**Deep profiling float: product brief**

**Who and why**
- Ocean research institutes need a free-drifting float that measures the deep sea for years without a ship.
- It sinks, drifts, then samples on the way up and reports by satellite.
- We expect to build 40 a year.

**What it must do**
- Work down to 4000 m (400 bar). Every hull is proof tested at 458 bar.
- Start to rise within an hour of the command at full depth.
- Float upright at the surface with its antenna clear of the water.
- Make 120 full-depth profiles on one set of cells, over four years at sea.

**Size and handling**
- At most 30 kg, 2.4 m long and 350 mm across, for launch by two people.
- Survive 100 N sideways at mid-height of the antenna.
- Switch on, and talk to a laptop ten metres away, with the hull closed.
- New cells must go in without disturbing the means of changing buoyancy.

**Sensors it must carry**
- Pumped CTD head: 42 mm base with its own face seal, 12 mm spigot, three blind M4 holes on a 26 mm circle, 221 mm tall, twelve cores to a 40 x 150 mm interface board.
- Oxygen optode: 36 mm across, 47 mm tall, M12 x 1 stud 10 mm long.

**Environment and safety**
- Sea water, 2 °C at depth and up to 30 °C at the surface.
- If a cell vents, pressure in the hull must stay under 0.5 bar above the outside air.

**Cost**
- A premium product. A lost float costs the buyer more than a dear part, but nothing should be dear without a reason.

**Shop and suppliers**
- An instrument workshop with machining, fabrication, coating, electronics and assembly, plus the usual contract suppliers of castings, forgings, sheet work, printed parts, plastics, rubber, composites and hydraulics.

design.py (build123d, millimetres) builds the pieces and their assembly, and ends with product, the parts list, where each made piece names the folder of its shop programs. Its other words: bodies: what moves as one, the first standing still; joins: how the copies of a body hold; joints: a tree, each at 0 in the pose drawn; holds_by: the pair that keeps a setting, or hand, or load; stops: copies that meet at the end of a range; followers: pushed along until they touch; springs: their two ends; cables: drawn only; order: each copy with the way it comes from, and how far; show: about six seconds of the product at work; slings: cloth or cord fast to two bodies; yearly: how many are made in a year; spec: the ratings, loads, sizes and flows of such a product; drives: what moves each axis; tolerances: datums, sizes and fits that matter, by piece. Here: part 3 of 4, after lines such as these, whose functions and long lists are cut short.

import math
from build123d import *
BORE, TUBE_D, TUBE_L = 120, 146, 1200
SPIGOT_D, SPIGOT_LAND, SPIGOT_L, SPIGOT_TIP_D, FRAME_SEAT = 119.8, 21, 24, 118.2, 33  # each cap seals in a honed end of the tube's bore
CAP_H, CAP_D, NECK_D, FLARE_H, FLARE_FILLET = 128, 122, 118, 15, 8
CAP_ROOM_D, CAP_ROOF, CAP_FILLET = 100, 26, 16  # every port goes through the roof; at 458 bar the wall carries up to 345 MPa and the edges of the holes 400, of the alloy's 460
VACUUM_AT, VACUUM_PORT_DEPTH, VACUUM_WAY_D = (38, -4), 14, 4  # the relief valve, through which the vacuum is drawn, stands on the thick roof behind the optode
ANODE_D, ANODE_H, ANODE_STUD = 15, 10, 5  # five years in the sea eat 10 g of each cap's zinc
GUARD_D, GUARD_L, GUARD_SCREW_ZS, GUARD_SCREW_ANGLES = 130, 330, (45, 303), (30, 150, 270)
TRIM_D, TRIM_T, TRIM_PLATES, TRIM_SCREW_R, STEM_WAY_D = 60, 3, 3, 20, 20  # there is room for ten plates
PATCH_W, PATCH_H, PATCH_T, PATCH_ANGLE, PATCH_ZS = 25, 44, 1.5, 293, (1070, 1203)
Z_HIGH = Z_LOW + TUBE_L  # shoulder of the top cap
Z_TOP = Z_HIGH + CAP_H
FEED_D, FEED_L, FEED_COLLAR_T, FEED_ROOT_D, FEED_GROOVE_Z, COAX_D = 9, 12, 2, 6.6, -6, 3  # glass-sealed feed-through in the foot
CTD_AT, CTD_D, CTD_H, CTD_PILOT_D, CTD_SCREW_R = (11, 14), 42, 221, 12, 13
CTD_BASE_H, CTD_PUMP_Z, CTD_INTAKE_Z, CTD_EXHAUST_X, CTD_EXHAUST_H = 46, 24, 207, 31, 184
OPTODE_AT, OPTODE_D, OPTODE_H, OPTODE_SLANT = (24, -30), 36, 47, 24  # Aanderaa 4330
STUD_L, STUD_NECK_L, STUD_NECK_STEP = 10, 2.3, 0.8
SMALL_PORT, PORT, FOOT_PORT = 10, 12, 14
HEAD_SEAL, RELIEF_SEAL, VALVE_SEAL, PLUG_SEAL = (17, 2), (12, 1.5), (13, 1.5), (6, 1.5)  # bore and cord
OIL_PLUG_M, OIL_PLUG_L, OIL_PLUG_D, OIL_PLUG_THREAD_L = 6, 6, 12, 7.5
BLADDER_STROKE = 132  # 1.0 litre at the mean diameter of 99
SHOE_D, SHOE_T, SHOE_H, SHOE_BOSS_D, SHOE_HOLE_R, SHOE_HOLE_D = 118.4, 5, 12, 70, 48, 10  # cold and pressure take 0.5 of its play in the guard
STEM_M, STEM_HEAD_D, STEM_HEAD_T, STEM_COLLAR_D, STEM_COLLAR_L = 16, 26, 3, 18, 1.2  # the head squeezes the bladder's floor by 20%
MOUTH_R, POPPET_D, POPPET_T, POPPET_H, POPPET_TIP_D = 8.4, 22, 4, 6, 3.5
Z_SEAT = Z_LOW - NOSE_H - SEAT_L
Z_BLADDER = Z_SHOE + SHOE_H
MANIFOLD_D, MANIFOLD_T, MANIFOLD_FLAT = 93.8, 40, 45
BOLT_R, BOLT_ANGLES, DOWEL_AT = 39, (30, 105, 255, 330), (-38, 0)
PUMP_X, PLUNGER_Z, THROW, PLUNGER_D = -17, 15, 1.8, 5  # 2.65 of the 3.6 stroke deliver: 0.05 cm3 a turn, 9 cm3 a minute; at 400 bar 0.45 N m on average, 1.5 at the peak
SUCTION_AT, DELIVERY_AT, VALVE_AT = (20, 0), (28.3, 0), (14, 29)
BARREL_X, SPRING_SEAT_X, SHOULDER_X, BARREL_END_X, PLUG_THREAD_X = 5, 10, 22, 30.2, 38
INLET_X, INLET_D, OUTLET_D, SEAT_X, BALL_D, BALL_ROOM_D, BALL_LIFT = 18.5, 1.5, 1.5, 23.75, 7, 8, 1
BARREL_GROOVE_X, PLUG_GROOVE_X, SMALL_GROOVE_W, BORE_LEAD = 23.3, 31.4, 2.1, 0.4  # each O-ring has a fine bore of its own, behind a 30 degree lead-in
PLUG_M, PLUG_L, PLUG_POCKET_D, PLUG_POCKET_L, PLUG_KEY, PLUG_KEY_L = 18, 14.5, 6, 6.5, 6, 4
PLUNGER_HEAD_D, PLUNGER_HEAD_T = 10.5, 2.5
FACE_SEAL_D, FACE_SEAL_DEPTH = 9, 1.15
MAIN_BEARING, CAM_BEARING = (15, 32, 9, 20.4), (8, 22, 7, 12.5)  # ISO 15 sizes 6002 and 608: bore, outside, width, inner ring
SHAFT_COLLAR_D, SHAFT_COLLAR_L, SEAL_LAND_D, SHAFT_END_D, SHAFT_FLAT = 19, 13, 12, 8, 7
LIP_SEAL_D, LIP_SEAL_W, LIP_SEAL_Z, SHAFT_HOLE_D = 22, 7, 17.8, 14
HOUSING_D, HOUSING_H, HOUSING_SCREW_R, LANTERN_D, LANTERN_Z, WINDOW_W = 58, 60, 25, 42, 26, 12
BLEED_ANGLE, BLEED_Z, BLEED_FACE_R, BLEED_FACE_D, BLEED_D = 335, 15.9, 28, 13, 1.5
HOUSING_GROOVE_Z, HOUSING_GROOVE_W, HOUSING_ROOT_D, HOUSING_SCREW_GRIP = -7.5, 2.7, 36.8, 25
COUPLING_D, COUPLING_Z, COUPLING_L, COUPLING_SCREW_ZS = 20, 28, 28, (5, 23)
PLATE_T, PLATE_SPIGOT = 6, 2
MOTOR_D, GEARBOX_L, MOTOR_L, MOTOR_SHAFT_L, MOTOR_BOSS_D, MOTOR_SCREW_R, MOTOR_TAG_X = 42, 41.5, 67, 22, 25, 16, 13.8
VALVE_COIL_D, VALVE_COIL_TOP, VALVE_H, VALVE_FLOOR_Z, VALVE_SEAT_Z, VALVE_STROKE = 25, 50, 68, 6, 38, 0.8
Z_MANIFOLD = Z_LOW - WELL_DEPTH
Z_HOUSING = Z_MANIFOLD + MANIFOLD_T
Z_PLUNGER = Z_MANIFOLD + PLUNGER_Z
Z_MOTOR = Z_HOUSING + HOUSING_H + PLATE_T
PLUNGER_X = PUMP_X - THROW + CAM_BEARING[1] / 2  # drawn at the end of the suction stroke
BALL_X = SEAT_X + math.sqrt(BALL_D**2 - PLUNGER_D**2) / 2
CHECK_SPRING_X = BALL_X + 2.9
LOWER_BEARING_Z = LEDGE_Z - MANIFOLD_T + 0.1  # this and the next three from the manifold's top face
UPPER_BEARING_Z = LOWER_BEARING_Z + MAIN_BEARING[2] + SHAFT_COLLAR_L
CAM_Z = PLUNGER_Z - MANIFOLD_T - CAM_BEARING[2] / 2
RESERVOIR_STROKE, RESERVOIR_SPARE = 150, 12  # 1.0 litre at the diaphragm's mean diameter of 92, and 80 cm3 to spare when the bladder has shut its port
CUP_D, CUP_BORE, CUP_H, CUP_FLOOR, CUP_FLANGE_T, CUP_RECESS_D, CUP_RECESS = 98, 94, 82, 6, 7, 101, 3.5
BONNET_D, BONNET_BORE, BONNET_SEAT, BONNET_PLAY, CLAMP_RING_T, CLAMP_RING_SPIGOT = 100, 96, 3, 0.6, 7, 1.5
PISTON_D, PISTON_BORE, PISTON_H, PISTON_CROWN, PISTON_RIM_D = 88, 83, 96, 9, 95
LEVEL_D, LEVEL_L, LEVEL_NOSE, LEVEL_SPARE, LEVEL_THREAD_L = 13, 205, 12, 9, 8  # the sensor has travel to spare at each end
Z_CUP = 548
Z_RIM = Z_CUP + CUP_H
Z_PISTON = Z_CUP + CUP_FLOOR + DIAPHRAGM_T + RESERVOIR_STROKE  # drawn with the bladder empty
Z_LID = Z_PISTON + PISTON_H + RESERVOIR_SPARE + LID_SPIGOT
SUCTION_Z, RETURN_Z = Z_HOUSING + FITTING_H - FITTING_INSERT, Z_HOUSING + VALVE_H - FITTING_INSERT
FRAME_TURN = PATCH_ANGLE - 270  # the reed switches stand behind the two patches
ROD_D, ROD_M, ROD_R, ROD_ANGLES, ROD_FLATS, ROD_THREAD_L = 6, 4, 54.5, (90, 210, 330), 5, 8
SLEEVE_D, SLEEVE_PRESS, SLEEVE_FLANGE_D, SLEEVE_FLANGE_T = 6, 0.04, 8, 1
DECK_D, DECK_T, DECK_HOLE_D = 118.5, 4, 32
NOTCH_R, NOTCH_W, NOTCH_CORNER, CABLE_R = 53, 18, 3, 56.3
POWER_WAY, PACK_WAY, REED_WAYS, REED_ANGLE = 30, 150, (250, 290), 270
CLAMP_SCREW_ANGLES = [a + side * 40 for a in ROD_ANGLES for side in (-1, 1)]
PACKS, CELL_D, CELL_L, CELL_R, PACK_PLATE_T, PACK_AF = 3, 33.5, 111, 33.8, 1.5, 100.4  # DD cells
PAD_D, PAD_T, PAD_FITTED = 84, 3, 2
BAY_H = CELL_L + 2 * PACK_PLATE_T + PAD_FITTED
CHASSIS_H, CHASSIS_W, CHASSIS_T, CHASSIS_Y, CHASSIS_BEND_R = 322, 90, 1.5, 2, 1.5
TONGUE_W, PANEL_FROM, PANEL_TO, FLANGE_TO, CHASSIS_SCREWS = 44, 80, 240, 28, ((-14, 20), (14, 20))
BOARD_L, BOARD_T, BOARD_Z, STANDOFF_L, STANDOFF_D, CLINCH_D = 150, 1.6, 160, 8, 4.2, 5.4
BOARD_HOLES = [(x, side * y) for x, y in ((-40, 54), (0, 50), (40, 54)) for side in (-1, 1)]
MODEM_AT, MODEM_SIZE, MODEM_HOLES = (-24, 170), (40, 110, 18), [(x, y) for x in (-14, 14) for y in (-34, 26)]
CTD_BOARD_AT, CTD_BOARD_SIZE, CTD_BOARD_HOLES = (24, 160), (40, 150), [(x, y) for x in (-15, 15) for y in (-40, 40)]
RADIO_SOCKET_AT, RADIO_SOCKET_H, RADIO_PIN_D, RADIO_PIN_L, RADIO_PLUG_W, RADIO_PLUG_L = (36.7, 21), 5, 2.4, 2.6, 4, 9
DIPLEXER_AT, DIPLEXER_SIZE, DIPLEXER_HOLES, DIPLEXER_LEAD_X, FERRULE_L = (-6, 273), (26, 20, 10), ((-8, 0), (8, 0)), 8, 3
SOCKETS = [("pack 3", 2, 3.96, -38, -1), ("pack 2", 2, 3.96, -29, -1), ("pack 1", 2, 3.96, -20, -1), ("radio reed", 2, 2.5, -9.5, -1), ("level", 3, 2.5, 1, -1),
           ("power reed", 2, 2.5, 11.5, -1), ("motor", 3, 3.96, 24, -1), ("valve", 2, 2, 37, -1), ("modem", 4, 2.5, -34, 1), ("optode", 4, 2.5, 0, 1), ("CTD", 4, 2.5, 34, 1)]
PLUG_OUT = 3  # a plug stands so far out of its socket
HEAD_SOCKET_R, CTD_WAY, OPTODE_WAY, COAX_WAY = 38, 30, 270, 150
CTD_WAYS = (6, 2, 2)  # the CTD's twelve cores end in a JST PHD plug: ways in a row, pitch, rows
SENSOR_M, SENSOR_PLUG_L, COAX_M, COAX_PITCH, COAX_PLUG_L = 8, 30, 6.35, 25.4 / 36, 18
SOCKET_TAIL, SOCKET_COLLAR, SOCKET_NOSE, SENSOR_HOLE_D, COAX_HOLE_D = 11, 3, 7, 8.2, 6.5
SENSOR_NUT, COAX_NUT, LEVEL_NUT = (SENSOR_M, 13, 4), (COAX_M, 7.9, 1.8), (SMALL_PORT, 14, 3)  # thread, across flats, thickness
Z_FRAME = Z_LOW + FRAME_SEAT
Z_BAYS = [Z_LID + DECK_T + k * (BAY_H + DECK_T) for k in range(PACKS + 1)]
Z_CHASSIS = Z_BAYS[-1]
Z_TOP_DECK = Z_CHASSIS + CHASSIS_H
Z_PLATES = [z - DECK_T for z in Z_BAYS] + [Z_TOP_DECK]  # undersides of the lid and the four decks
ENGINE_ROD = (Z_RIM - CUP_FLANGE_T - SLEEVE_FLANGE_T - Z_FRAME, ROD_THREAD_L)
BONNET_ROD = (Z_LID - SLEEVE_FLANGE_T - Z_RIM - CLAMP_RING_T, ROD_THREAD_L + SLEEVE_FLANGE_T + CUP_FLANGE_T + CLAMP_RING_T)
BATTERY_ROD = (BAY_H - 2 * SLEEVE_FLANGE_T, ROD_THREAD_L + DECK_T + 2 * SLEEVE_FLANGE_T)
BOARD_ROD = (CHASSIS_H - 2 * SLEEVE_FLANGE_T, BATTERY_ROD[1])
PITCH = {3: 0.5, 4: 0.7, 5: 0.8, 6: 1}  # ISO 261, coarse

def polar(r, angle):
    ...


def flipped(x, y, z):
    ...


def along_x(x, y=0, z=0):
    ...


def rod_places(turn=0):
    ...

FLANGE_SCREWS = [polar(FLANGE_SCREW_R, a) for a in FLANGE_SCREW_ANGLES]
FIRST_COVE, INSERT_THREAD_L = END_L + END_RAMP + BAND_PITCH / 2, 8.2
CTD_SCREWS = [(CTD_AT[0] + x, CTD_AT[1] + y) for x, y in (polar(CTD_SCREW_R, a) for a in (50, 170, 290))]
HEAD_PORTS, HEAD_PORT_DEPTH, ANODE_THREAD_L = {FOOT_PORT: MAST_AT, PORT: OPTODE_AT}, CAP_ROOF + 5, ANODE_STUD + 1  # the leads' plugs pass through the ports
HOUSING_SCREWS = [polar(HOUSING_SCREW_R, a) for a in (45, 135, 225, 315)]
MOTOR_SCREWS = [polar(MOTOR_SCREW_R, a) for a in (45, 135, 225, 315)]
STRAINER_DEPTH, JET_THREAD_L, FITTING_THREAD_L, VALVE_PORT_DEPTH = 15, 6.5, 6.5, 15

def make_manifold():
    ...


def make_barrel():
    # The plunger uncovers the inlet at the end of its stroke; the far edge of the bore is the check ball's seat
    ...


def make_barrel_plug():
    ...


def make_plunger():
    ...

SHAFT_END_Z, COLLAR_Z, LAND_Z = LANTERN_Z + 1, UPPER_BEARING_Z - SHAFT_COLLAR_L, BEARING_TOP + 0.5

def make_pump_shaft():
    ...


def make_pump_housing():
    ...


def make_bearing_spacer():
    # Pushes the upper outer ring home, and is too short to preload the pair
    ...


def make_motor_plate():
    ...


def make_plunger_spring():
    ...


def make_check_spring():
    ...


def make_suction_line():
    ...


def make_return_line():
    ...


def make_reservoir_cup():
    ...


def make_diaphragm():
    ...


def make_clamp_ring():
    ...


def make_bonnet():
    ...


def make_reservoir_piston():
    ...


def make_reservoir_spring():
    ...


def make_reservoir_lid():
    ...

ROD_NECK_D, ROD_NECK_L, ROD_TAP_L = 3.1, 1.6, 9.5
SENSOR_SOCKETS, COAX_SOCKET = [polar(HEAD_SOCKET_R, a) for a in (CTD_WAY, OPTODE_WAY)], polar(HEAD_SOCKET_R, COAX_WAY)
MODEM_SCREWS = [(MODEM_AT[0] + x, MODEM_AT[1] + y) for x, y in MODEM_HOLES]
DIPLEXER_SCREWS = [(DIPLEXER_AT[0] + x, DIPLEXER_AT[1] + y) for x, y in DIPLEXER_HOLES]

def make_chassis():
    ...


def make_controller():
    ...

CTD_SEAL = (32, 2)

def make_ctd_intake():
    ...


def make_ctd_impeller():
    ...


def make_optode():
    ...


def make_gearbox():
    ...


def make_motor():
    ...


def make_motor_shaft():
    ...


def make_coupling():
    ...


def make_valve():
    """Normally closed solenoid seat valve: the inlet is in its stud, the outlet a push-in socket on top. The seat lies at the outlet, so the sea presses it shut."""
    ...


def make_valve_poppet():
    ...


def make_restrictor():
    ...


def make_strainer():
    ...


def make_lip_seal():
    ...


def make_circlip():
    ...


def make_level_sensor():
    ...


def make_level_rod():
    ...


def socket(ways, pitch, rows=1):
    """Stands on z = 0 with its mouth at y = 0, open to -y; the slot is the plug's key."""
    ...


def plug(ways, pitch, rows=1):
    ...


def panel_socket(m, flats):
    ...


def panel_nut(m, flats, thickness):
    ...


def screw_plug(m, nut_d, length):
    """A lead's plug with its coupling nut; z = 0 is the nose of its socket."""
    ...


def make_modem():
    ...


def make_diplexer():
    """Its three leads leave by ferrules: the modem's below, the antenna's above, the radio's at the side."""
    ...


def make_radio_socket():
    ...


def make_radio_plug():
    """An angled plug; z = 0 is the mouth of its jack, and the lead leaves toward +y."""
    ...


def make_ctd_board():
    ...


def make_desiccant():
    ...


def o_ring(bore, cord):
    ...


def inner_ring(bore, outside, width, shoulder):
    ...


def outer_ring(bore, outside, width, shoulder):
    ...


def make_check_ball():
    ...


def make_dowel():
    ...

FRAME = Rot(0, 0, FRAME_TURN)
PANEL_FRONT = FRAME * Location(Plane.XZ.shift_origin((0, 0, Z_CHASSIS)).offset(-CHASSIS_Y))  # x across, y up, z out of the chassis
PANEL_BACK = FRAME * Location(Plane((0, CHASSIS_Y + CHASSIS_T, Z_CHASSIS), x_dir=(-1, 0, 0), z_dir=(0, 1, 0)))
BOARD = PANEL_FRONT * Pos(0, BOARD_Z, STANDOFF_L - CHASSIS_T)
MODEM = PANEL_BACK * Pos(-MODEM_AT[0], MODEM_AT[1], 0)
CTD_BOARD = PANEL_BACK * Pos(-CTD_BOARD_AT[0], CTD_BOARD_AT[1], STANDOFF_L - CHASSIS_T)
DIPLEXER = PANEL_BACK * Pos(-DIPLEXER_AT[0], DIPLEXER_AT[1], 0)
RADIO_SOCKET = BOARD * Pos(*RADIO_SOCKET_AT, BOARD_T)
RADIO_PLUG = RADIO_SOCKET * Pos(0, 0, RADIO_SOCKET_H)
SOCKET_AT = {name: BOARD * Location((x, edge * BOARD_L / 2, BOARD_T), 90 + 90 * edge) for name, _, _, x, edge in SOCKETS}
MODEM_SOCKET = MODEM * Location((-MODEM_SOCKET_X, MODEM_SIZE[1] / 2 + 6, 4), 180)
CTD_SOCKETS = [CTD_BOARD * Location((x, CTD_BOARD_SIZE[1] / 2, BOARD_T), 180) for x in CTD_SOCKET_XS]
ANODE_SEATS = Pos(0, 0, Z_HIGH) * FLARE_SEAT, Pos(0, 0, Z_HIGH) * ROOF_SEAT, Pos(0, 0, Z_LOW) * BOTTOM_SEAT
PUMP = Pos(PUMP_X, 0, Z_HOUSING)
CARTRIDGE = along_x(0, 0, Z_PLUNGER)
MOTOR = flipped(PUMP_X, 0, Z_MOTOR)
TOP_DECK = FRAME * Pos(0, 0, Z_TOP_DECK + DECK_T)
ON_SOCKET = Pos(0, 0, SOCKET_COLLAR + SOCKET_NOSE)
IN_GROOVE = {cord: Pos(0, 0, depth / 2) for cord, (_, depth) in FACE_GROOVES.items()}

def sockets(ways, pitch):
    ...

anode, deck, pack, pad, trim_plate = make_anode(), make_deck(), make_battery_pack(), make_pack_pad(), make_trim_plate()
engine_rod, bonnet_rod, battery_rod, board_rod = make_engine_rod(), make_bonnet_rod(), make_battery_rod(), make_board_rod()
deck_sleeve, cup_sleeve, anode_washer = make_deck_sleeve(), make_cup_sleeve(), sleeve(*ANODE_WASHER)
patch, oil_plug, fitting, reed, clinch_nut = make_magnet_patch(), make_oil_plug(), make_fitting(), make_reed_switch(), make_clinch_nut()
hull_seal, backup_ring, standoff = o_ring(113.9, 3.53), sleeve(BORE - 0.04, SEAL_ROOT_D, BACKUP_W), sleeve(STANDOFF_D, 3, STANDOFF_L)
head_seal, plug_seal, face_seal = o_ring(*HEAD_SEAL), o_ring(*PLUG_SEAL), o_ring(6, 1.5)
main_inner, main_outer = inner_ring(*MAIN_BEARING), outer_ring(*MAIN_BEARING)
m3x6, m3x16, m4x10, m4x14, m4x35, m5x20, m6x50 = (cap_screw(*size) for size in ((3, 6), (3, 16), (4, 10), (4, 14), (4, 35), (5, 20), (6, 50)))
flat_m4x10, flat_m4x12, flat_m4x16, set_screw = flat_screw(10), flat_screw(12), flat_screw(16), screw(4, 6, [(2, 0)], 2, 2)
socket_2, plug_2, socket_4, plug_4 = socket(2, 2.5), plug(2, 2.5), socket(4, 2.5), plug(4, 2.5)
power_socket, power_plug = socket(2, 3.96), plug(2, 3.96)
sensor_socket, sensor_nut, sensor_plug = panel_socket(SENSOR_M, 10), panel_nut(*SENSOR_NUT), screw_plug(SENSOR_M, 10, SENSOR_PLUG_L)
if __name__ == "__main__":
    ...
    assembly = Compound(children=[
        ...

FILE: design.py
        Location((CTD_AT[0] - 18, CTD_AT[1], Z_TOP + CTD_INTAKE_Z), (0, -90, 0)) * make_ctd_intake(),  # CTD intake-1
        Pos(*CTD_AT, Z_TOP + CTD_PUMP_Z) * make_ctd_impeller(),  # CTD impeller-1
        Pos(*CTD_AT, Z_TOP) * IN_GROOVE[2] * o_ring(*CTD_SEAL),  # CTD O-ring-1
        *[flipped(*at, Z_TOP - CAP_ROOF) * m4x35 for at in CTD_SCREWS],  # CTD screw
        Pos(*OPTODE_AT, Z_TOP) * make_optode(),  # Optode-1
        Pos(0, 0, Z_MANIFOLD) * make_manifold(),  # Manifold-1
        Pos(*DOWEL_AT, Z_MANIFOLD - 5.5) * make_dowel(),  # Dowel-1
        *[Pos(*at, Z_MANIFOLD + FACE_SEAL_DEPTH / 2) * face_seal for at in (DELIVERY_AT, VALVE_AT)],  # Face O-ring
        *[Pos(*polar(BOLT_R, a), Z_HOUSING) * m6x50 for a in BOLT_ANGLES],  # Manifold bolt
        CARTRIDGE * make_barrel(),  # Barrel-1
        CARTRIDGE * make_barrel_plug(),  # Barrel plug-1
        CARTRIDGE * Pos(0, 0, BARREL_GROOVE_X + SMALL_GROOVE_W / 2) * o_ring(11.5, 1.5),  # Barrel O-ring-1
        CARTRIDGE * Pos(0, 0, PLUG_GROOVE_X + SMALL_GROOVE_W / 2) * o_ring(13.5, 1.5),  # Barrel plug O-ring-1
        CARTRIDGE * Pos(0, 0, PLUNGER_X) * make_plunger(),  # Plunger-1
        CARTRIDGE * Pos(0, 0, PLUNGER_X + PLUNGER_HEAD_T) * make_plunger_spring(),  # Plunger spring-1
        CARTRIDGE * Pos(0, 0, BALL_X) * make_check_ball(),  # Check ball-1
        CARTRIDGE * Pos(0, 0, CHECK_SPRING_X) * make_check_spring(),  # Check spring-1
        PUMP * make_pump_housing(),  # Pump housing-1
        PUMP * Pos(0, 0, HOUSING_GROOVE_Z + HOUSING_GROOVE_W / 2) * o_ring(36, 2),  # Housing O-ring-1
        *[flipped(PUMP_X + x, y, Z_HOUSING - HOUSING_SCREW_GRIP) * m4x35 for x, y in HOUSING_SCREWS],  # Housing screw
        PUMP * flipped(0, 0, LIP_SEAL_Z + LIP_SEAL_W) * make_lip_seal(),  # Shaft seal-1
        PUMP * make_pump_shaft(),  # Pump shaft-1
        *[PUMP * Pos(0, 0, z) * main_inner for z in (LOWER_BEARING_Z, UPPER_BEARING_Z)],  # Main bearing inner
        *[PUMP * Pos(0, 0, z) * main_outer for z in (LOWER_BEARING_Z, UPPER_BEARING_Z)],  # Main bearing outer
        PUMP * Pos(0, 0, COLLAR_Z) * make_bearing_spacer(),  # Bearing spacer-1
        PUMP * Pos(-THROW, 0, CAM_Z) * inner_ring(*CAM_BEARING),  # Cam bearing inner-1
        PUMP * Pos(-THROW, 0, CAM_Z) * outer_ring(*CAM_BEARING),  # Cam bearing outer-1
        PUMP * Pos(-THROW, 0, CAM_Z - 0.8) * make_circlip(),  # Circlip-1
        PUMP * Pos(0, 0, COUPLING_Z) * make_coupling(),  # Coupling-1
        *[PUMP * along_x(SHAFT_FLAT - SHAFT_END_D / 2 + 6, 0, COUPLING_Z + z) * set_screw for z in COUPLING_SCREW_ZS],  # Set screw
        PUMP * Pos(0, 0, HOUSING_H) * make_motor_plate(),  # Motor plate-1
        *[PUMP * flipped(*at, HOUSING_H - PLATE_SPIGOT) * m4x14 for at in MOTOR_SCREWS],  # Motor screw
        *[PUMP * Pos(*at, HOUSING_H + PLATE_T) * m4x14 for at in HOUSING_SCREWS],  # Motor screw
        MOTOR * make_gearbox(),  # Gearbox-1
        MOTOR * make_motor(),  # Motor-1
        MOTOR * make_motor_shaft(),  # Motor shaft-1
        Pos(*VALVE_AT, Z_HOUSING) * make_valve(),  # Return valve-1
        Pos(*VALVE_AT, Z_HOUSING) * make_valve_poppet(),  # Valve poppet-1
        Pos(*VALVE_AT, Z_HOUSING) * IN_GROOVE[1.5] * o_ring(*VALVE_SEAL),  # Valve O-ring-1
        Pos(*VALVE_AT, Z_HOUSING - VALVE_PORT_DEPTH) * make_restrictor(),  # Restrictor-1
        Pos(*SUCTION_AT, Z_HOUSING - STRAINER_DEPTH) * make_strainer(),  # Strainer-1
        *[at * fitting for at in (Pos(*SUCTION_AT, Z_HOUSING), flipped(*SUCTION_AT, Z_CUP), flipped(*VALVE_AT, Z_CUP))],  # Fitting
        Pos(*SUCTION_AT, SUCTION_Z) * make_suction_line(),  # Suction line-1
        Pos(*VALVE_AT, RETURN_Z) * make_return_line(),  # Return line-1
        Pos(0, 0, Z_CUP) * make_reservoir_cup(),  # Reservoir cup-1
        Pos(0, 0, Z_RIM - CUP_RECESS) * make_diaphragm(),  # Diaphragm-1
        FRAME * Pos(0, 0, Z_RIM) * make_clamp_ring(),  # Clamp ring-1
        *[FRAME * Pos(*polar(ROD_R, a), Z_RIM + CLAMP_RING_T) * m3x16 for a in CLAMP_SCREW_ANGLES],  # Clamp screw
        Pos(0, 0, Z_RIM + CLAMP_RING_T - BONNET_SEAT) * make_bonnet(),  # Bonnet-1
        Pos(0, 0, Z_PISTON) * make_reservoir_piston(),  # Reservoir piston-1
        Pos(0, 0, Z_PISTON + PISTON_CROWN) * make_reservoir_spring(),  # Reservoir spring-1
        FRAME * Pos(0, 0, Z_LID) * make_reservoir_lid(),  # Reservoir lid-1
        Pos(0, 0, Z_LID + DECK_T) * make_level_sensor(),  # Level sensor-1
        Pos(0, 0, Z_LID) * panel_nut(*LEVEL_NUT),  # Level nut-1
        Pos(0, 0, Z_PISTON + PISTON_CROWN) * make_level_rod(),  # Level rod-1
        *[FRAME * Pos(*at, Z_FRAME) * engine_rod for at in rod_places()],  # Engine rod
        *[FRAME * Pos(*at, Z_RIM + CLAMP_RING_T) * bonnet_rod for at in rod_places()],  # Bonnet rod
        *[FRAME * Pos(*at, z + SLEEVE_FLANGE_T) * battery_rod for z in Z_BAYS[:-1] for at in rod_places()],  # Battery rod
        *[FRAME * Pos(*at, Z_CHASSIS + SLEEVE_FLANGE_T) * board_rod for at in rod_places()],  # Board rod
        *[FRAME * Pos(*at, Z_TOP_DECK + DECK_T + SLEEVE_FLANGE_T) * m4x14 for at in rod_places()],  # Frame screw
        *[FRAME * Pos(*at, Z_RIM - CUP_FLANGE_T) * cup_sleeve for at in rod_places()],  # Cup sleeve
        *[FRAME * Pos(*at) * side * deck_sleeve for z in Z_PLATES for side in (Pos(0, 0, z), flipped(0, 0, z + DECK_T)) for at in rod_places()],  # Deck sleeve
        *[FRAME * Pos(0, 0, z) * pack for z in Z_BAYS[:-1]],  # Battery pack

        *[FRAME * Pos(0, 0, z + BAY_H - PAD_FITTED) * pad for z in Z_BAYS[:-1]],  # Pack pad
        *[FRAME * Location((0, 0, z), (0, 180, 0)) * deck for z in Z_BAYS[1:]],  # Deck
        FRAME * Pos(0, 0, Z_TOP_DECK) * deck,  # Deck-4
        *[FRAME * Pos(*polar(ROD_R, REED_ANGLE), z) * reed for z in Z_BAYS[2:]],  # Reed switch
        FRAME * Pos(0, 0, Z_CHASSIS) * make_chassis(),  # Chassis-1
        *[FRAME * Pos(*at, Z_CHASSIS + CHASSIS_T) * clinch_nut for at in CHASSIS_SCREWS],  # Clinch nut
        *[FRAME * flipped(*at, Z_TOP_DECK - CHASSIS_T) * clinch_nut for at in CHASSIS_SCREWS],  # Clinch nut
        *[FRAME * flipped(*at, Z_CHASSIS - DECK_T) * flat_m4x10 for at in CHASSIS_SCREWS],  # Chassis screw
        *[FRAME * Pos(*at, Z_TOP_DECK + DECK_T) * flat_m4x10 for at in CHASSIS_SCREWS],  # Chassis screw
        *[BOARD * Pos(*at, -STANDOFF_L) * standoff for at in BOARD_HOLES],  # Standoff
        *[CTD_BOARD * Pos(*at, -STANDOFF_L) * standoff for at in CTD_BOARD_HOLES],  # Standoff
        BOARD * make_controller(),  # Controller-1
        CTD_BOARD * make_ctd_board(),  # CTD board-1
        MODEM * make_modem(),  # Modem-1
        DIPLEXER * make_diplexer(),  # Diplexer-1
        RADIO_SOCKET * make_radio_socket(),  # Radio socket-1
        RADIO_PLUG * make_radio_plug(),  # Radio plug-1
        *[BOARD * Pos(*at, BOARD_T) * m3x6 for at in BOARD_HOLES],  # Board screw
        *[CTD_BOARD * Pos(*at, BOARD_T) * m3x6 for at in CTD_BOARD_HOLES],  # Board screw
        *[PANEL_FRONT * Pos(*at, 0) * m3x6 for at in MODEM_SCREWS + DIPLEXER_SCREWS],  # Board screw
        *[at * socket_2 for at in sockets(2, 2.5)],  # Two-way socket
        *[at * plug_2 for at in sockets(2, 2.5)],  # Two-way plug
        SOCKET_AT["level"] * socket(3, 2.5),  # Three-way socket-1
        SOCKET_AT["level"] * plug(3, 2.5),  # Three-way plug-1
        *[at * power_socket for at in sockets(2, 3.96)],  # Power socket
        *[at * power_plug for at in sockets(2, 3.96)],  # Power plug
        SOCKET_AT["motor"] * socket(3, 3.96),  # Three-way power socket-1
        SOCKET_AT["motor"] * plug(3, 3.96),  # Three-way power plug-1
        SOCKET_AT["valve"] * socket(2, 2),  # Small two-way socket-1
        SOCKET_AT["valve"] * plug(2, 2),  # Small two-way plug-1
        *[at * socket_4 for at in sockets(4, 2.5)],  # Four-way socket
        *[at * plug_4 for at in (*sockets(4, 2.5), MODEM_SOCKET, CTD_SOCKETS[0])],  # Four-way plug
        CTD_SOCKETS[1] * plug(*CTD_WAYS),  # Twelve-way plug-1
        TOP_DECK * Pos(*SENSOR_SOCKETS[0]) * sensor_socket,  # CTD socket-1
        TOP_DECK * Pos(*SENSOR_SOCKETS[0]) * ON_SOCKET * sensor_plug,  # CTD plug-1
        TOP_DECK * Pos(*SENSOR_SOCKETS[1]) * sensor_socket,  # Sensor socket-1
        TOP_DECK * Pos(*SENSOR_SOCKETS[1]) * ON_SOCKET * sensor_plug,  # Sensor plug-1
        TOP_DECK * Pos(*COAX_SOCKET) * panel_socket(COAX_M, 8),  # Coax socket-1
        TOP_DECK * Pos(*COAX_SOCKET) * ON_SOCKET * screw_plug(COAX_M, 8.5, COAX_PLUG_L),  # Coax plug-1
        *[TOP_DECK * Pos(*at, -DECK_T) * sensor_nut for at in SENSOR_SOCKETS],  # Sensor nut
        TOP_DECK * Pos(*COAX_SOCKET, -DECK_T) * panel_nut(*COAX_NUT),  # Coax nut-1
        PANEL_BACK * Pos(0, PANEL_FROM - 35) * make_desiccant(),  # Desiccant-1
    ])


# ================================================================ product
def copies(name, first, last=None):
    """Names of the copies 1 to first, or first to last."""
    return [f"{name}-{k}" for k in (range(first, last + 1) if last else range(1, first + 1))]


def made(name, material, finish, *threads, **more):
    return {name: {"folder": name.lower().replace(" ", "_"), "material": material, "finish": finish, **({"threads": list(threads)} if threads else {}), **more}}


def bought(name, sold_as, material, finish, grams, *threads, **more):
    return {name: {"bought": sold_as, "material": material, "finish": finish, "grams": grams, **({"threads": list(threads)} if threads else {}), **more}}


def thread(male, d, z0, z1, at=(0, 0), pitch=None):
    return {"male": male, "d": d, "pitch": pitch or PITCH.get(d, 1), "from": [*at, z0], "to": [*at, z1]}


def stud_thread(m, z, way, length=STUD_L):
    return thread(True, m, z + way * STUD_NECK_L, z + way * length)


def port_thread(m, z, way, at=(0, 0)):
    return thread(False, m, z, z + way * (STUD_L + 1.5), at)


def rod_threads(length, stud_length):
    return thread(True, ROD_M, -ROD_NECK_L, -stud_length), thread(False, ROD_M, length, length - ROD_TAP_L)


def socket_threads(m, pitch):
    return thread(True, m, 0, -SOCKET_TAIL, pitch=pitch), thread(True, m, SOCKET_COLLAR, SOCKET_COLLAR + SOCKET_NOSE, pitch=pitch)


def put(*names, way=(0, 0, 1), travel=60, **more):
    return {"put": [n for item in names for n in ([item] if isinstance(item, str) else item)], "from": list(way), "travel": travel, **more}


def named(steps):
    """Every copy that the steps put in."""
    return [name for step in steps for name in (named(step["steps"]) if "group" in step else step["put"]) if not name.startswith("@")]


def opened(*names):
    """Rings that are stretched or sprung into their grooves."""
    return {"put": list(names), "in_place": "opened"}


def plugged(edge, side, *names):
    """Plugs come in from the open side of the frame, then along the board."""
    return {"put": list(names), "path": [[0, 0, 12 * edge], [80 * v for v in side]]}


def bonded_anode(k):
    """An anode goes onto its washer without paste, and is then tried with an ohmmeter."""
    return [put(f"{name}-{k}", way=heading(ANODE_SEATS[k - 1], 0, 0, 1), travel=30) for name in ("Anode washer", "Anode")]


def sleeved(plate, k):
    """The frame's plate k, counted from the lid as 0, with its sleeves pressed in from both sides."""
    return [put(plate), put(copies("Deck sleeve", 6 * k + 1, 6 * k + 3), way=BELOW, travel=10), put(copies("Deck sleeve", 6 * k + 4, 6 * k + 6), travel=10)]


def point(place, x=0, y=0, z=0):
    return [round(v, 2) for v in (place * Pos(x, y, z)).position]


def heading(place, x, y, z):
    return [round(v, 3) for v in (place * Pos(x, y, z)).position - place.position]


def via(x, y, z, way=(0, 0, 1), place=Pos()):
    return ["hull", point(place, x, y, z), heading(place, *way)]


def in_notch(angle, aside, z):
    """A point on a cable that runs up between the frame and the tube."""
    return via(*polar(CABLE_R, angle + math.degrees(aside / CABLE_R)), z, place=FRAME)


def at_plug(place, way=1, aside=0, height=3.05):
    """The end of a cable at the back of a plug: way is 1 where it runs into it, -1 where it leaves it."""
    return via(aside, -PLUG_OUT, height, (0, way, 0), place)


def on_frame(x, y, height, way=(0, 0, 1)):
    return via(x, y, Z_CHASSIS + height, way, FRAME)


def up_the_frame(angle, aside, z):
    """From z to the top of the last battery deck."""
    return [in_notch(angle, aside, z), in_notch(angle, aside, Z_CHASSIS + 4)]


def motor_wire(side):
    """From a motor tag round the return line, then up to the controller."""
    tag_x, aside = PUMP_X + side * MOTOR_TAG_X, 3.5 - 1.5 * side
    return [via(tag_x, 1.9, MOTOR_TAG_Z, (0, 1, 0)), via(5 + 2 * side, 45 - 2 * side, MOTOR_TAG_Z, (1, 0.3, 0)), *up_the_frame(POWER_WAY, aside, Z_CUP + 12),
            at_plug(SOCKET_AT["motor"], aside=side * 3.96, height=4.25)]


def pack_lead(k):
    return [via(*polar(44, PACK_WAY), Z_BAYS[k] + PACK_PLATE_T + 30, place=FRAME), *up_the_frame(PACK_WAY, 5 * (k - 1), Z_BAYS[k] + 100), at_plug(SOCKET_AT[f"pack {k + 1}"], height=4.25)]


def over_chassis(name, other):
    """From a socket of the controller over the chassis' shoulder to a unit behind it."""
    x = next(x for socket_name, _, _, x, _ in SOCKETS if socket_name == name)
    return [at_plug(SOCKET_AT[name], -1), on_frame(x, -12, Z_PLUGS + 14), on_frame(x, CHASSIS_Y, Z_PLUGS + 28, (0, 1, 0)), on_frame(x, 16, Z_PLUGS + 14, BELOW), at_plug(other)]


def under_socket(angle):
    return via(*polar(HEAD_SOCKET_R, angle), -SOCKET_TAIL, place=TOP_DECK)


def at_diplexer(end):
    """Its lower (-1) or upper (1) ferrule."""
    return via(DIPLEXER_LEAD_X, end * (DIPLEXER_SIZE[1] / 2 + FERRULE_L), DIPLEXER_SIZE[2] / 2, (0, 1, 0), DIPLEXER)


def radio_lead():
    """From the diplexer's side round the edge of the chassis' tongue, and down in front of the controller."""
    (x, height), y, edge, bend = DIPLEXER_AT, CHASSIS_Y + CHASSIS_T + DIPLEXER_SIZE[2] / 2, TONGUE_W / 2 - 4, 5 * COAX_D
    return [on_frame(x + DIPLEXER_SIZE[0] / 2 + FERRULE_L, y, height, OUTWARD), on_frame(edge, y, height, OUTWARD), on_frame(edge + bend, y - bend, height, (0, -1, 0)),
            on_frame(edge + bend, y - 2 * bend, height - bend, BELOW), via(0, RADIO_PLUG_L, RADIO_PLUG_W / 2, (0, -1, 0), RADIO_PLUG)]


def head_lead(angle, plug_length, port_at, z_end):
    """One turn inside the top cap lets it be held 150 above the tube while the lead is plugged or unplugged."""
    turn = [via(*polar(HEAD_SOCKET_R + 2, a), Z_HIGH + 30 + 9 * k, (*polar(1, a + 90), 0.2), FRAME) for k in range(4) for a in [angle + 60 + 80 * k]]
    return [via(*polar(HEAD_SOCKET_R, angle), plug_length, place=TOP_DECK * ON_SOCKET), *turn, via(*port_at, Z_TOP - CAP_ROOF), via(*port_at, z_end)]


def cable(d, colour, *through):
    return {"d": d, "finish": f"{colour} plastic", "through": list(through)}


OLIVE, GREY_OLIVE, ALUMINIUM, STRONG_ALUMINIUM = "#7a7232 hard anodised aluminium", "#74776a plastic", "aluminium 6061-T6", "aluminium 7075-T6"
ACETAL, STAINLESS, NITRILE = "acetal (POM)", "stainless steel 316", "rubber NBR"
GEAR_MOTOR = "planetary gear motor 42 mm, 12 V, 200 rpm, 1.5 N m"
SOLENOID_VALVE = "solenoid seat valve 2/2, normally closed, 0.6 mm seat closed by the pressure, 500 bar, 10 V 7 W, M12x1 inlet, 6 mm push-in outlet"
PUMPED_CTD = "CTD sensor head with pump motor for 4000 dbar (SBE 41CP), 12 V 0.3 W"
LEVEL_SENSOR = "linear potentiometer, 175 mm stroke, 180 mm mechanical, 10k, M10x1 nose"
OIL = "mineral hydraulic oil ISO VG 15"
FILLING = f"first pump the engine down to 1 mbar in a vacuum chamber, with its three ports open and the poppet off its seat, and fill it with 1.67 litres of degassed {OIL}"
BELOW, OUTWARD = (0, 0, -1), (1, 0, 0)
FRONT, BACK = heading(PANEL_FRONT, 0, 0, 1), heading(PANEL_BACK, 0, 0, 1)
MOTOR_TAG_Z = Z_MOTOR + GEARBOX_L + MOTOR_L + 4
IN_BLADDER, POPPET_LIFT = [POPPET_D, 0, Z_SEAT - 2], 5
DELIVERY_PORT, RETURN_PORT = [*DELIVERY_AT, Z_MANIFOLD - 2], [*VALVE_AT, Z_MANIFOLD - 2]  # in the bottom cap, under the manifold
Z_PLUGS = BOARD_Z + BOARD_L / 2 + PLUG_OUT
PLATES = ["Reservoir lid-1", *copies("Deck", 4)]
# The controller's sockets by kind: series and rating, how many
LOWER_SOCKETS = {"Two-way": ("XH 2-way 3 A", 2), "Three-way": ("XH 3-way 3 A", 1), "Small two-way": ("PH 2-way 2 A", 1), "Power": ("VH 2-way 10 A", PACKS), "Three-way power": ("VH 3-way 10 A", 1)}
BOARD_SOCKETS = {**LOWER_SOCKETS, "Four-way": ("XH 4-way 3 A", 3)}

ORDER = [
    *[{"group": name, "steps": [put(f"Oil plug-{k}"), opened(f"Plug O-ring-{k}")]} for k, name in ((1, "filling plug"), (2, "bleed plug"), (3, "vent plug"))],
    {"group": "crank", "steps": [
        put("Pump shaft-1"), put("Main bearing inner-1", "Main bearing outer-1", way=BELOW, travel=30), put("Bearing spacer-1"), put("Main bearing inner-2", "Main bearing outer-2"),
        put("Cam bearing inner-1", "Cam bearing outer-1", way=BELOW, travel=20), put("Circlip-1", way=BELOW, travel=10)]},
    {"group": "pump", "steps": [
        put("Pump housing-1"), put("Shaft seal-1", way=BELOW), put("@crank", way=BELOW, travel=80), opened("Housing O-ring-1"), put("Coupling-1"), put("Set screw-1", way=OUTWARD, travel=40)]},
    {"group": "gear motor", "steps": [put("Gearbox-1", "Motor-1", "Motor shaft-1"), put("Motor plate-1", way=BELOW), put(copies("Motor screw", 4), way=BELOW)]},
    {"group": "cartridge", "steps": [
        put("Barrel-1"), opened("Barrel O-ring-1"), put("Plunger spring-1", way=(-1, 0, 0), travel=20), put("Plunger-1", way=(-1, 0, 0), travel=40),
        put("Check ball-1", way=OUTWARD, travel=20), put("Check spring-1", way=OUTWARD, travel=20)]},
    {"group": "barrel plug", "steps": [put("Barrel plug-1"), opened("Barrel plug O-ring-1")]},
    {"group": "valve", "steps": [put("Return valve-1", "Valve poppet-1"), opened("Valve O-ring-1")]},
    {"group": "engine", "steps": [
        put("Manifold-1"), put("Dowel-1", way=BELOW, travel=20), put("Strainer-1", "Restrictor-1"), put("Fitting-1"), put("@valve"), put("@pump"), put(copies("Housing screw", 4), way=BELOW),
        put("@cartridge", way=OUTWARD), put("@barrel plug", way=OUTWARD, travel=30), put("@gear motor"), put(copies("Motor screw", 5, 8), travel=140), put("Set screw-2", way=OUTWARD, travel=50),
        put(copies("Face O-ring", 2), way=BELOW, travel=10)]},
    *[{"group": name, "steps": sleeved(PLATES[k], k)} for k, name in enumerate(("lid", "deck 1", "deck 2", "deck 3"))],
    {"group": "piston", "steps": [
        put("Level sensor-1", "Level rod-1"), *[put(name, way=BELOW, travel=130) for name in ("@lid", "Level nut-1", "Reservoir spring-1", "Reservoir piston-1")]]},
    {"group": "reservoir", "steps": [
        put("Reservoir cup-1"), put(copies("Cup sleeve", 3), copies("Fitting", 2, 3), way=BELOW, travel=90), put("Diaphragm-1"), put("Clamp ring-1", travel=110), put(copies("Clamp screw", 6), travel=110),
        put("Bonnet-1", travel=110)]},
    {"group": "controller", "steps": [put("Controller-1"), put(*[copies(f"{kind} socket", count) for kind, (_, count) in BOARD_SOCKETS.items()], "Radio socket-1", way=FRONT, travel=20)]},
    {"group": "electronics", "steps": [
        put("Chassis-1"), put(copies("Clinch nut", 2), travel=10), put(copies("Clinch nut", 3, 4), way=BELOW, travel=10), put(copies("Standoff", 6), way=BACK, travel=20), put(copies("Standoff", 7, 10), way=FRONT, travel=20),
        put("Modem-1", "Diplexer-1", "CTD board-1", "Desiccant-1", way=BACK), put(copies("Board screw", 7, 10), way=BACK), put(copies("Board screw", 11, 16), way=FRONT),
        put("@controller", way=FRONT), put(copies("Board screw", 6), way=FRONT), put("Radio plug-1", way=FRONT, travel=20), put("@deck 3", way=BELOW), put(copies("Chassis screw", 2), way=BELOW)]},
    {"group": "top deck", "steps": [*sleeved(PLATES[4], 4), put("CTD socket-1", "Sensor socket-1", "Coax socket-1"), put(copies("Sensor nut", 2), "Coax nut-1", way=BELOW)]},
    {"group": "feed-through", "steps": [put("Feed-through-1"), opened("Feed-through O-ring-1")]},
    # The antenna stands upright with a vacuum on its vent, and 33 cm3 of resin rise in it from the mast's filling hole until they leave the vent clear of bubbles. The foot goes on when they have cured.
    {"group": "antenna", "steps": [
        put("Mast-1"), put("@feed-through", way=BELOW), put("Radome base-1"), put("Antenna-1"), put("Radome-1", travel=220), {"put": ["Potting-1"], "in_place": "poured"}, put("Mast foot-1", way=BELOW)]},
    {"group": "CTD", "steps": [put("CTD-1", "CTD intake-1", "CTD impeller-1"), put("CTD O-ring-1", way=BELOW, travel=20)]},
    {"group": "relief valve", "steps": [put("Relief valve-1"), opened("Relief O-ring-1")]},
    {"group": "head", "steps": [
        put("Top cap-1"), opened(*copies("Backup ring", 3, 4)), opened(*copies("Hull O-ring", 3, 4)), put(copies("Head O-ring", 2), travel=20), *bonded_anode(1), *bonded_anode(2),
        put("@relief valve"), put("@antenna"), put("Optode-1"), put("@CTD", travel=280), put(copies("CTD screw", 3), way=BELOW, travel=200)]},
    {"group": "stem", "steps": [put("Bladder stem-1"), opened("Poppet O-ring-1")]},
    {"group": "bladder", "steps": [put("Bladder-1"), put("@stem", travel=130), put("Bladder shoe-1", way=BELOW), put("Ear clamp-1", travel=20)]},
    {"group": "guard floor", "steps": [put("Guard floor-1"), *[put(plate, way=BELOW) for plate in copies("Trim plate", TRIM_PLATES)], put(copies("Trim screw", 2), way=BELOW)]},
    put("Bottom cap-1"), opened(*copies("Backup ring", 2)), opened(*copies("Hull O-ring", 2)), *bonded_anode(3),
    put("@engine", travel=100), put(copies("Manifold bolt", 4), travel=240), put("Suction line-1", "Return line-1", travel=200), put(copies("Engine rod", 3), travel=200),
    put("@reservoir", travel=120), put(copies("Bonnet rod", 3), travel=200), put("@piston", travel=140),
    put(copies("Battery rod", 3)), put("@bladder", way=BELOW),
    # Filling, before any cell is aboard. The engine hangs upside down in a vacuum chamber, with its three ports open and the bladder's stem drawn 20 off its seat. At 1 mbar, 2 cm3 of air are left in it,
    # and bladder, diaphragm and shaft seal have the same pressure on both sides. Degassed oil is let in at the stem, with the return valve open and the pump turning, until it leaves the reservoir's vent
    # and the crankcase's bleed port clear; each is plugged under oil, with its port uppermost. With the valve shut, the bladder takes the rest of the 1.67 litres and is plugged last.
    # Pressed home through the open valve, it must seat its poppet with the piston 12 short of the lid; pumped down once more, the piston must move less than 1 mm.
    {"put": ["@vent plug"], "path": [[0, 0, -20], [0, -80, 0]], "note": FILLING},
    {"put": ["@bleed plug"], "path": [[*polar(12, BLEED_ANGLE), 0], [0, 0, 40], [*polar(80, BLEED_ANGLE - 30), 0]]},
    put("@filling plug", way=BELOW),
    put("Battery pack-1", travel=220), put("Pack pad-1", travel=110), put("@deck 1", travel=110),
    put(copies("Battery rod", 4, 6)), put("Battery pack-2", travel=140), put("Pack pad-2"), put("@deck 2"), put("Reed switch-1"),
    put(copies("Battery rod", 7, 9)), put("Battery pack-3", travel=140), put("Pack pad-3"), put("@electronics"), put("Reed switch-2", travel=340), put(copies("Board rod", 3), travel=350),
    plugged(-1, FRONT, *[name for kind, (_, count) in LOWER_SOCKETS.items() for name in copies(f"{kind} plug", count)]),
    plugged(1, FRONT, *copies("Four-way plug", 3)), plugged(1, BACK, *copies("Four-way plug", 4, 5), "Twelve-way plug-1"),
    put("@top deck"), put(copies("Frame screw", 3), copies("Chassis screw", 3, 4)),
    put("Tube-1", travel=1200), put(copies("Cap screw", 3), way=BELOW, travel=200), put("CTD plug-1", "Sensor plug-1", "Coax plug-1", travel=80), put("@head", travel=80), put(copies("Cap screw", 4, 6), travel=140),
    put("Damping disk-1", travel=560), {"put": ["Disk ring-1"], "in_place": "wound"},
    put("Guard-1", way=BELOW, travel=180), put("@guard floor", way=BELOW),
    *[put(f"Guard screw-{k + 1}", f"Nose screw-{k + 1}", way=(*polar(1, a), 0), travel=30) for k, a in enumerate(GUARD_SCREW_ANGLES)],
    put(copies("Magnet patch", 2), way=(*polar(1, PATCH_ANGLE), 0), travel=20),
]
MOVING = {
    "bladder shoe": ["Bladder shoe-1", "Bladder stem-1", "Poppet O-ring-1", "Oil plug-1", "Plug O-ring-1"],
    "pump shaft": ["Pump shaft-1", *copies("Main bearing inner", 2), "Cam bearing inner-1", "Circlip-1", "Coupling-1", *copies("Set screw", 2), "Motor shaft-1"],
    "cam ring": ["Cam bearing outer-1"],
    "plunger": ["Plunger-1"],
    "check ball": ["Check ball-1"],
    "poppet": ["Valve poppet-1"],
    "reservoir piston": ["Reservoir piston-1", "Level rod-1"],
    "impeller": ["CTD impeller-1"],
}

product = {
    "name": "Deep profiling float, 4000 m",
    "yearly": 40,
    "pieces": {
        **made("Top cap", STRONG_ALUMINIUM, OLIVE, *[port_thread(m, CAP_H, -1, at) for m, at in (*HEAD_PORTS.items(), (SMALL_PORT, VACUUM_AT))]),
        **made("Bottom cap", STRONG_ALUMINIUM, OLIVE, *[thread(False, ROD_M, FRAME_SEAT, FRAME_SEAT - ROD_TAP_L, at) for at in rod_places(FRAME_TURN)]),
        **made("Damping disk", "PP", "#e4e8ea plastic"),
        **made("Guard", "HDPE", "white plastic"),
        **made("Guard floor", "HDPE", "white plastic"),
        **made("Trim plate", STAINLESS, "stainless steel"),
        **made("Bladder", NITRILE, "black rubber"),
        **made("Bladder shoe", ACETAL, "black plastic", thread(False, STEM_M, SHOE_H, 0)),
        **made("Bladder stem", STAINLESS, "stainless steel", stud_thread(STEM_M, 0, -1, SHOE_H)),
        **made("Mast foot", STAINLESS, "polished stainless steel", stud_thread(FOOT_PORT, 0, -1)),
        **made("Mast", ALUMINIUM, "#9a9440 hard anodised aluminium"),
        **made("Radome base", ALUMINIUM, "#9a9440 hard anodised aluminium"),
        **made("Radome", "PVC", "#eeeee4 plastic"),
        **made("Manifold", STRONG_ALUMINIUM, "aluminium", {"male": False, "d": PLUG_M, "pitch": 1, "from": [MANIFOLD_FLAT, 0, PLUNGER_Z], "to": [PLUG_THREAD_X - 1, 0, PLUNGER_Z]}),
        **made("Barrel", "bearing steel 100Cr6", "steel"),
        **made("Barrel plug", STAINLESS, "stainless steel", thread(True, PLUG_M, PLUG_THREAD_X, BARREL_END_X + PLUG_L)),
        **made("Plunger", "bearing steel 100Cr6", "steel"),
        **made("Plunger spring", "spring steel", "steel"),
        **made("Check spring", "stainless steel 304", "stainless steel"),
        **made("Pump shaft", "alloy steel 42CrMo4", "steel"),
        **made("Pump housing", ALUMINIUM, "aluminium"),
        **made("Bearing spacer", ALUMINIUM, "aluminium"),
        **made("Motor plate", ALUMINIUM, "aluminium"),
        **made("Suction line", "PA6", "#e8dfb8 plastic"),
        **made("Return line", "PA6", "#e8dfb8 plastic"),
        **made("Reservoir cup", ACETAL, "white plastic"),
        **made("Diaphragm", NITRILE, "black rubber"),
        **made("Clamp ring", ALUMINIUM, "aluminium"),
        **made("Bonnet", "PC", "clear"),
        **made("Reservoir piston", ACETAL, "black plastic"),
        **made("Reservoir spring", "spring steel", "steel"),
        **made("Reservoir lid", ACETAL, "white plastic"),
        **made("Engine rod", ALUMINIUM, "aluminium", *rod_threads(*ENGINE_ROD)),
        **made("Bonnet rod", ALUMINIUM, "aluminium", *rod_threads(*BONNET_ROD)),
        **made("Battery rod", ALUMINIUM, "aluminium", *rod_threads(*BATTERY_ROD)),
        **made("Board rod", ALUMINIUM, "aluminium", *rod_threads(*BOARD_ROD)),
        **made("Deck", ACETAL, "white plastic"),
        **made("Pack pad", "foam", "dark grey foam"),
        **made("Chassis", "aluminium 5052-H32", "aluminium"),
        **made("Controller", "FR4", "green plastic"),
        **made("Deck sleeve", ALUMINIUM, "aluminium"),
        **made("Cup sleeve", ALUMINIUM, "aluminium"),
        **bought("Tube", "filament-wound carbon-epoxy pressure tube 146 x 120 x 1200, ends finished, proofed at 458 bar", "carbon-epoxy", GREY_OLIVE, 10130,
                 *[thread(False, 4, z, z + way * INSERT_THREAD_L, at) for z, way in ((0, 1), (TUBE_L, -1)) for at in FLANGE_SCREWS]),
        **bought("CTD", PUMPED_CTD, "titanium and polyurethane", "#26282a plastic", 520, *[thread(False, 4, 0, 11, (x - CTD_AT[0], y - CTD_AT[1])) for x, y in CTD_SCREWS]),
        **bought("CTD intake", PUMPED_CTD, "titanium", "polished stainless steel", 2),
        **bought("CTD impeller", PUMPED_CTD, "acetal", "black plastic", 3),
        **bought("CTD board", "CTD interface board, sold with the sensor head, 12 V, RS-232", "FR4", "green plastic", 60),
        **bought("Optode", "oxygen optode (Aanderaa 4330), 6000 m, 12 V, RS-232, M12x1 penetrator", "titanium and epoxy", "#7f9fe0 plastic", 130, stud_thread(PORT, 0, -1)),
        **bought("Antenna", "three-band helix antenna, Iridium, GPS and 2.4 GHz on one 50 ohm feed, 18 x 175", "epoxy", "#c8b070 plastic", 55),
        **bought("Potting", "white epoxy potting resin, degassed, injected under vacuum", "epoxy", "#eeeee4 plastic", 35),
        **bought("Feed-through", "glass-sealed coaxial feed-through 9 x 12, 50 ohm, 600 bar", STAINLESS, "stainless steel", 8),
        **bought("Relief valve", "pressure relief valve and vacuum port M10x1, opens at 0.3 bar, 600 bar from outside", STAINLESS, "polished stainless steel", 17, stud_thread(SMALL_PORT, 0, -1)),
        **bought("Anode", "zinc anode 15 x 10, M4 stud", "zinc", "zinc steel", 13, thread(True, 4, 0, -ANODE_STUD)),
        **bought("Anode washer", "serrated lock washer DIN 6798 A 4.3, A4", STAINLESS, "stainless steel", 0.1),
        **bought("Modem", "Iridium SBD modem with GPS receiver, 9 to 30 V, RS-232", "aluminium", "black paint", 110, *[thread(False, 3, 0, 7, at) for at in MODEM_HOLES]),
        **bought("Diplexer", "diplexer 1.5 to 1.7 GHz and 2.4 to 2.5 GHz, 50 ohm, 1 dB loss, 40 dB isolation, with two SMA leads and one MMCX lead", "aluminium", "nickel", 25,
                 *[thread(False, 3, 0, 7, at) for at in DIPLEXER_HOLES]),
        **bought("Radio socket", "MMCX jack, upright, through-hole, 50 ohm (Molex 73415-1471)", "brass", "gold", 0.4),
        **bought("Radio plug", "MMCX cable plug, angled, 50 ohm", "brass", "gold", 1),
        **bought("Gearbox", GEAR_MOTOR, "steel and zinc", "steel", 290.5, *[thread(False, 4, 0, -8, at) for at in MOTOR_SCREWS]),
        **bought("Motor", GEAR_MOTOR, "zinc steel", "grey zinc steel", 340),
        **bought("Motor shaft", GEAR_MOTOR, "steel C45", "steel", 11.8),
        **bought("Coupling", "slit coupling 20 x 28, bores 8 and 8, 3 N m", "aluminium", "aluminium", 18,
                 *[{"male": False, "d": 4, "pitch": 0.7, "from": [COUPLING_D / 2, 0, z], "to": [SHAFT_END_D / 2, 0, z]} for z in COUPLING_SCREW_ZS]),
        **bought("Return valve", SOLENOID_VALVE, "stainless steel", "stainless steel", 150, stud_thread(PORT, 0, -1)),
        **bought("Valve poppet", SOLENOID_VALVE, "stainless steel", "steel", 13),
        **bought("Restrictor", "orifice jet M5, 0.5 mm bore", "brass", "brass", 1.7, thread(True, 5, 0, -5)),
        **bought("Strainer", "strainer thimble 5 x 10, 40 micron mesh", "stainless steel", "stainless steel", 0.3),
        **bought("Fitting", "push-in fitting M6 with sealing ring, 6 mm tube, straight, 10 bar", "brass", "nickel", 11.4, thread(True, 6, 0, -5)),
        **bought("Level sensor", LEVEL_SENSOR, "aluminium", "black paint", 56, thread(True, SMALL_PORT, 0, -LEVEL_NOSE)),
        **bought("Level rod", LEVEL_SENSOR, "stainless steel", "stainless steel", 29, thread(True, 4, 0, -LEVEL_THREAD_L)),
        **bought("Battery pack", "primary lithium battery pack, 6 DD cells 3s2p, 10.8 V 60 Ah, with fuse, protection diodes and PTC thermistor", "lithium thionyl chloride cells", "#b03028 plastic", 1300),
        **bought("Reed switch", "reed switch in a 7 x 42 barrel, M5 stud, normally open, 0.5 A", "nylon", "black plastic", 3, thread(True, 5, 0, -5)),
        **bought("CTD socket", "M8 panel socket, 12 poles, 1 A", "brass", "nickel", 6, *socket_threads(SENSOR_M, 1)),
        **bought("CTD plug", "M8 cable plug, 12 poles, 1 A", "polyurethane and brass", "black plastic", 5, thread(False, SENSOR_M, 0, 1 - SOCKET_NOSE)),
        **bought("Sensor socket", "M8 panel socket, 4 poles, 3 A", "brass", "nickel", 6, *socket_threads(SENSOR_M, 1)),
        **bought("Sensor plug", "M8 cable plug, 4 poles, 3 A", "polyurethane and brass", "black plastic", 5, thread(False, SENSOR_M, 0, 1 - SOCKET_NOSE)),
        **bought("Coax socket", "SMA bulkhead adapter, 50 ohm", "brass", "gold", 5, *socket_threads(COAX_M, COAX_PITCH)),
        **bought("Coax plug", "SMA cable plug, 50 ohm", "brass", "gold", 4, thread(False, COAX_M, 0, 1 - SOCKET_NOSE, pitch=COAX_PITCH)),
        **bought("Sensor nut", "panel nut M8x1, 13 across flats", "brass", "nickel", 3.5, thread(False, SENSOR_M, 0, -SENSOR_NUT[2])),
        **bought("Coax nut", "panel nut 1/4-36, 7.9 across flats", "brass", "gold", 0.4, thread(False, COAX_M, 0, -COAX_NUT[2], pitch=COAX_PITCH)),
        **bought("Level nut", "panel nut M10x1, 14 across flats", "brass", "nickel", 2.3, thread(False, SMALL_PORT, 0, -LEVEL_NUT[2])),
        **bought("Desiccant", "self-adhesive silica gel sachet 40 x 50 x 10", "paper", "#e8e0c8 paint", 15),
        **bought("Magnet patch", "self-adhesive hook tape 25 x 44", "fabric", "black fabric", 1),
        **bought("Oil plug", "hexagon sealing plug M6 with a groove for an O-ring", STAINLESS, "stainless steel", 5, thread(True, OIL_PLUG_M, 0, -OIL_PLUG_L)),
        **bought("Ear clamp", "stepless ear clamp 86 x 7", STAINLESS, "stainless steel", 10, flexible=True),
        **bought("Disk ring", "spiral retaining ring for a 118 shaft, groove 115 x 1.6", STAINLESS, "stainless steel", 22, flexible=True),
        **bought("Backup ring", "split backup ring 114.4 x 120 x 1.4", "PTFE", "white plastic", 3, flexible=True),
        **bought("Shaft seal", "rotary shaft seal 12 x 22 x 7, type A, nbr", "rubber", "black rubber", 4.1),
        **bought("Circlip", "shaft circlip DIN 471 8 x 0.8, groove 7.6 x 0.9", "spring steel", "blackened spring steel", 0.235, flexible=True),
        **{name: {"bought": f"JST {series} {part}", "material": "nylon", "finish": "#ece6d4 plastic", "grams": 0.5}
           for kind, (series, _) in BOARD_SOCKETS.items() for part in ("socket", "plug") for name in [f"{kind} {part}"]},
        **bought("Twelve-way plug", "JST PHD 2 x 6-way 3 A plug", "nylon", "#ece6d4 plastic", 0.5),
        **{name: {"bought": f"ORING {size}", "material": NITRILE} for name, size in (
            ("Hull O-ring", "113.9x3.53"), ("Head O-ring", "17x2"), ("CTD O-ring", "32x2"), ("Relief O-ring", "12x1.5"), ("Feed-through O-ring", "6.5x1.5"), ("Poppet O-ring", "11x2"), ("Plug O-ring", "6x1.5"),
            ("Face O-ring", "6x1.5"), ("Valve O-ring", "13x1.5"), ("Barrel O-ring", "11.5x1.5"), ("Barrel plug O-ring", "13.5x1.5"), ("Housing O-ring", "36x2"))},
        **{name: {"bought": size, "material": STAINLESS, "finish": "stainless steel"} for name, size in (
            ("Cap screw", "ISO4762 M4x10"), ("Guard screw", "ISO10642 M4x16"), ("Nose screw", "ISO10642 M4x12"), ("Trim screw", "ISO4762 M5x20"), ("CTD screw", "ISO4762 M4x35"))},
        **{name: {"bought": size} for name, size in (
            ("Manifold bolt", "ISO4762 M6x50"), ("Motor screw", "ISO4762 M4x14"), ("Set screw", "ISO4026 M4x6"), ("Clamp screw", "ISO4762 M3x16"), ("Frame screw", "ISO4762 M4x14"), ("Housing screw", "ISO4762 M4x35"),
            ("Chassis screw", "ISO10642 M4x10"), ("Board screw", "ISO4762 M3x6"), ("Clinch nut", "CLINCH M4"), ("Standoff", "STANDOFF M3x8"), ("Dowel", "ISO2338 4x12"), ("Check ball", "BALL 7"),
            ("Main bearing inner", "BEARING 6002"), ("Main bearing outer", "BEARING 6002"), ("Cam bearing inner", "BEARING 608"), ("Cam bearing outer", "BEARING 608"))},
    },
    # Afloat, nothing is fixed. Motion is counted from the bladder's floor, so the hull rises as the bladder fills and sinks as it empties.
    "bodies": {**MOVING, "hull": [name for name in named(ORDER) if not any(name in body for body in MOVING.values())]},
    "joins": [
        ["Magnet patch-1", "Tube-1", "glue"], ["Magnet patch-2", "Tube-1", "glue"],
        ["Feed-through-1", "Mast-1", "glue"], ["Mast-1", "Mast foot-1", "glue"], ["Radome base-1", "Mast-1", "glue"], ["Radome-1", "Radome base-1", "glue"],
        ["Potting-1", "Radome-1", "glue"], ["Potting-1", "Mast-1", "glue"], ["Antenna-1", "Potting-1", "glue"],
        ["Disk ring-1", "Top cap-1", "snap"], ["Circlip-1", "Pump shaft-1", "snap"],
        ["Ear clamp-1", "Bladder-1", "clamp"], ["Bladder-1", "Bottom cap-1", "clamp"],
        *[[pad, pack, "glue"] for pad, pack in zip(copies("Pack pad", PACKS), copies("Battery pack", PACKS))],
        ["Dowel-1", "Manifold-1", "press"], ["Shaft seal-1", "Pump housing-1", "press"], ["Cam bearing inner-1", "Pump shaft-1", "press"], ["Desiccant-1", "Chassis-1", "glue"],
        *[[ring, "Pump shaft-1", "press"] for ring in copies("Main bearing inner", 2)],
        ["Suction line-1", "Fitting-1", "press"], ["Suction line-1", "Fitting-2", "press"], ["Return line-1", "Return valve-1", "press"], ["Return line-1", "Fitting-3", "press"],
        *[[part, "Reservoir cup-1", "press"] for part in copies("Cup sleeve", 3)],
        *[[part, plate, "press"] for k, plate in enumerate(PLATES) for part in copies("Deck sleeve", 6 * k + 1, 6 * k + 6)],
        *[[part, "Chassis-1", "press"] for part in copies("Clinch nut", 4) + copies("Standoff", 10)],
        *[join for kind, (_, count) in BOARD_SOCKETS.items() for k in range(1, count + 1)
          for join in ([f"{kind} socket-{k}", "Controller-1", "solder"], [f"{kind} plug-{k}", f"{kind} socket-{k}", "press"])],
        ["Radio socket-1", "Controller-1", "solder"], ["Radio plug-1", "Radio socket-1", "press"],
        ["Four-way plug-4", "Modem-1", "press"], ["Four-way plug-5", "CTD board-1", "press"], ["Twelve-way plug-1", "CTD board-1", "press"],
    ],

    "joints": [
        {"name": "bladder", "type": "slide", "on": "bladder shoe", "moves": "hull", "at": [0, 0, Z_BLADDER], "axis": [0, 0, 1], "range": [0, BLADDER_STROKE], "holds_by": "load"},
        {"name": "pump", "type": "hinge", "on": "hull", "moves": "pump shaft", "at": [PUMP_X, 0, Z_HOUSING], "axis": [0, 0, 1]},
        {"name": "cam ring", "type": "hinge", "on": "pump shaft", "moves": "cam ring", "at": [PUMP_X - THROW, 0, Z_PLUNGER], "axis": [0, 0, 1]},
        {"name": "plunger", "type": "slide", "on": "hull", "moves": "plunger", "at": [BARREL_X, 0, Z_PLUNGER], "axis": [1, 0, 0], "range": [0, 2 * THROW]},
        {"name": "check valve", "type": "slide", "on": "hull", "moves": "check ball", "at": [BALL_X, 0, Z_PLUNGER], "axis": [1, 0, 0], "range": [0, BALL_LIFT], "holds_by": "load"},
        {"name": "return valve", "type": "slide", "on": "hull", "moves": "poppet", "at": [*VALVE_AT, Z_HOUSING + 20], "axis": [0, 0, -1], "range": [0, VALVE_STROKE]},
        {"name": "reservoir", "type": "slide", "on": "hull", "moves": "reservoir piston", "at": [0, 0, Z_LID], "axis": [0, 0, -1], "range": [-RESERVOIR_SPARE, RESERVOIR_STROKE], "holds_by": "load"},
        {"name": "CTD pump", "type": "hinge", "on": "hull", "moves": "impeller", "at": [*CTD_AT, Z_TOP + CTD_PUMP_Z], "axis": [0, 0, 1]},
    ],
    "stops": [
        {"joint": "check valve", "at": 0, "between": ["Check ball-1", "Barrel-1"]},
        {"joint": "return valve", "at": 0, "between": ["Valve poppet-1", "Return valve-1"]},
        {"joint": "return valve", "at": VALVE_STROKE, "between": ["Valve poppet-1", "Return valve-1"]},
        {"joint": "reservoir", "at": -RESERVOIR_SPARE, "between": ["Reservoir piston-1", "Reservoir lid-1"]},
        {"joint": "bladder", "at": 0, "between": ["Bladder stem-1", "Bottom cap-1"]},
        {"joint": "bladder", "at": BLADDER_STROKE, "between": ["Bladder shoe-1", "Guard floor-1"]},
    ],
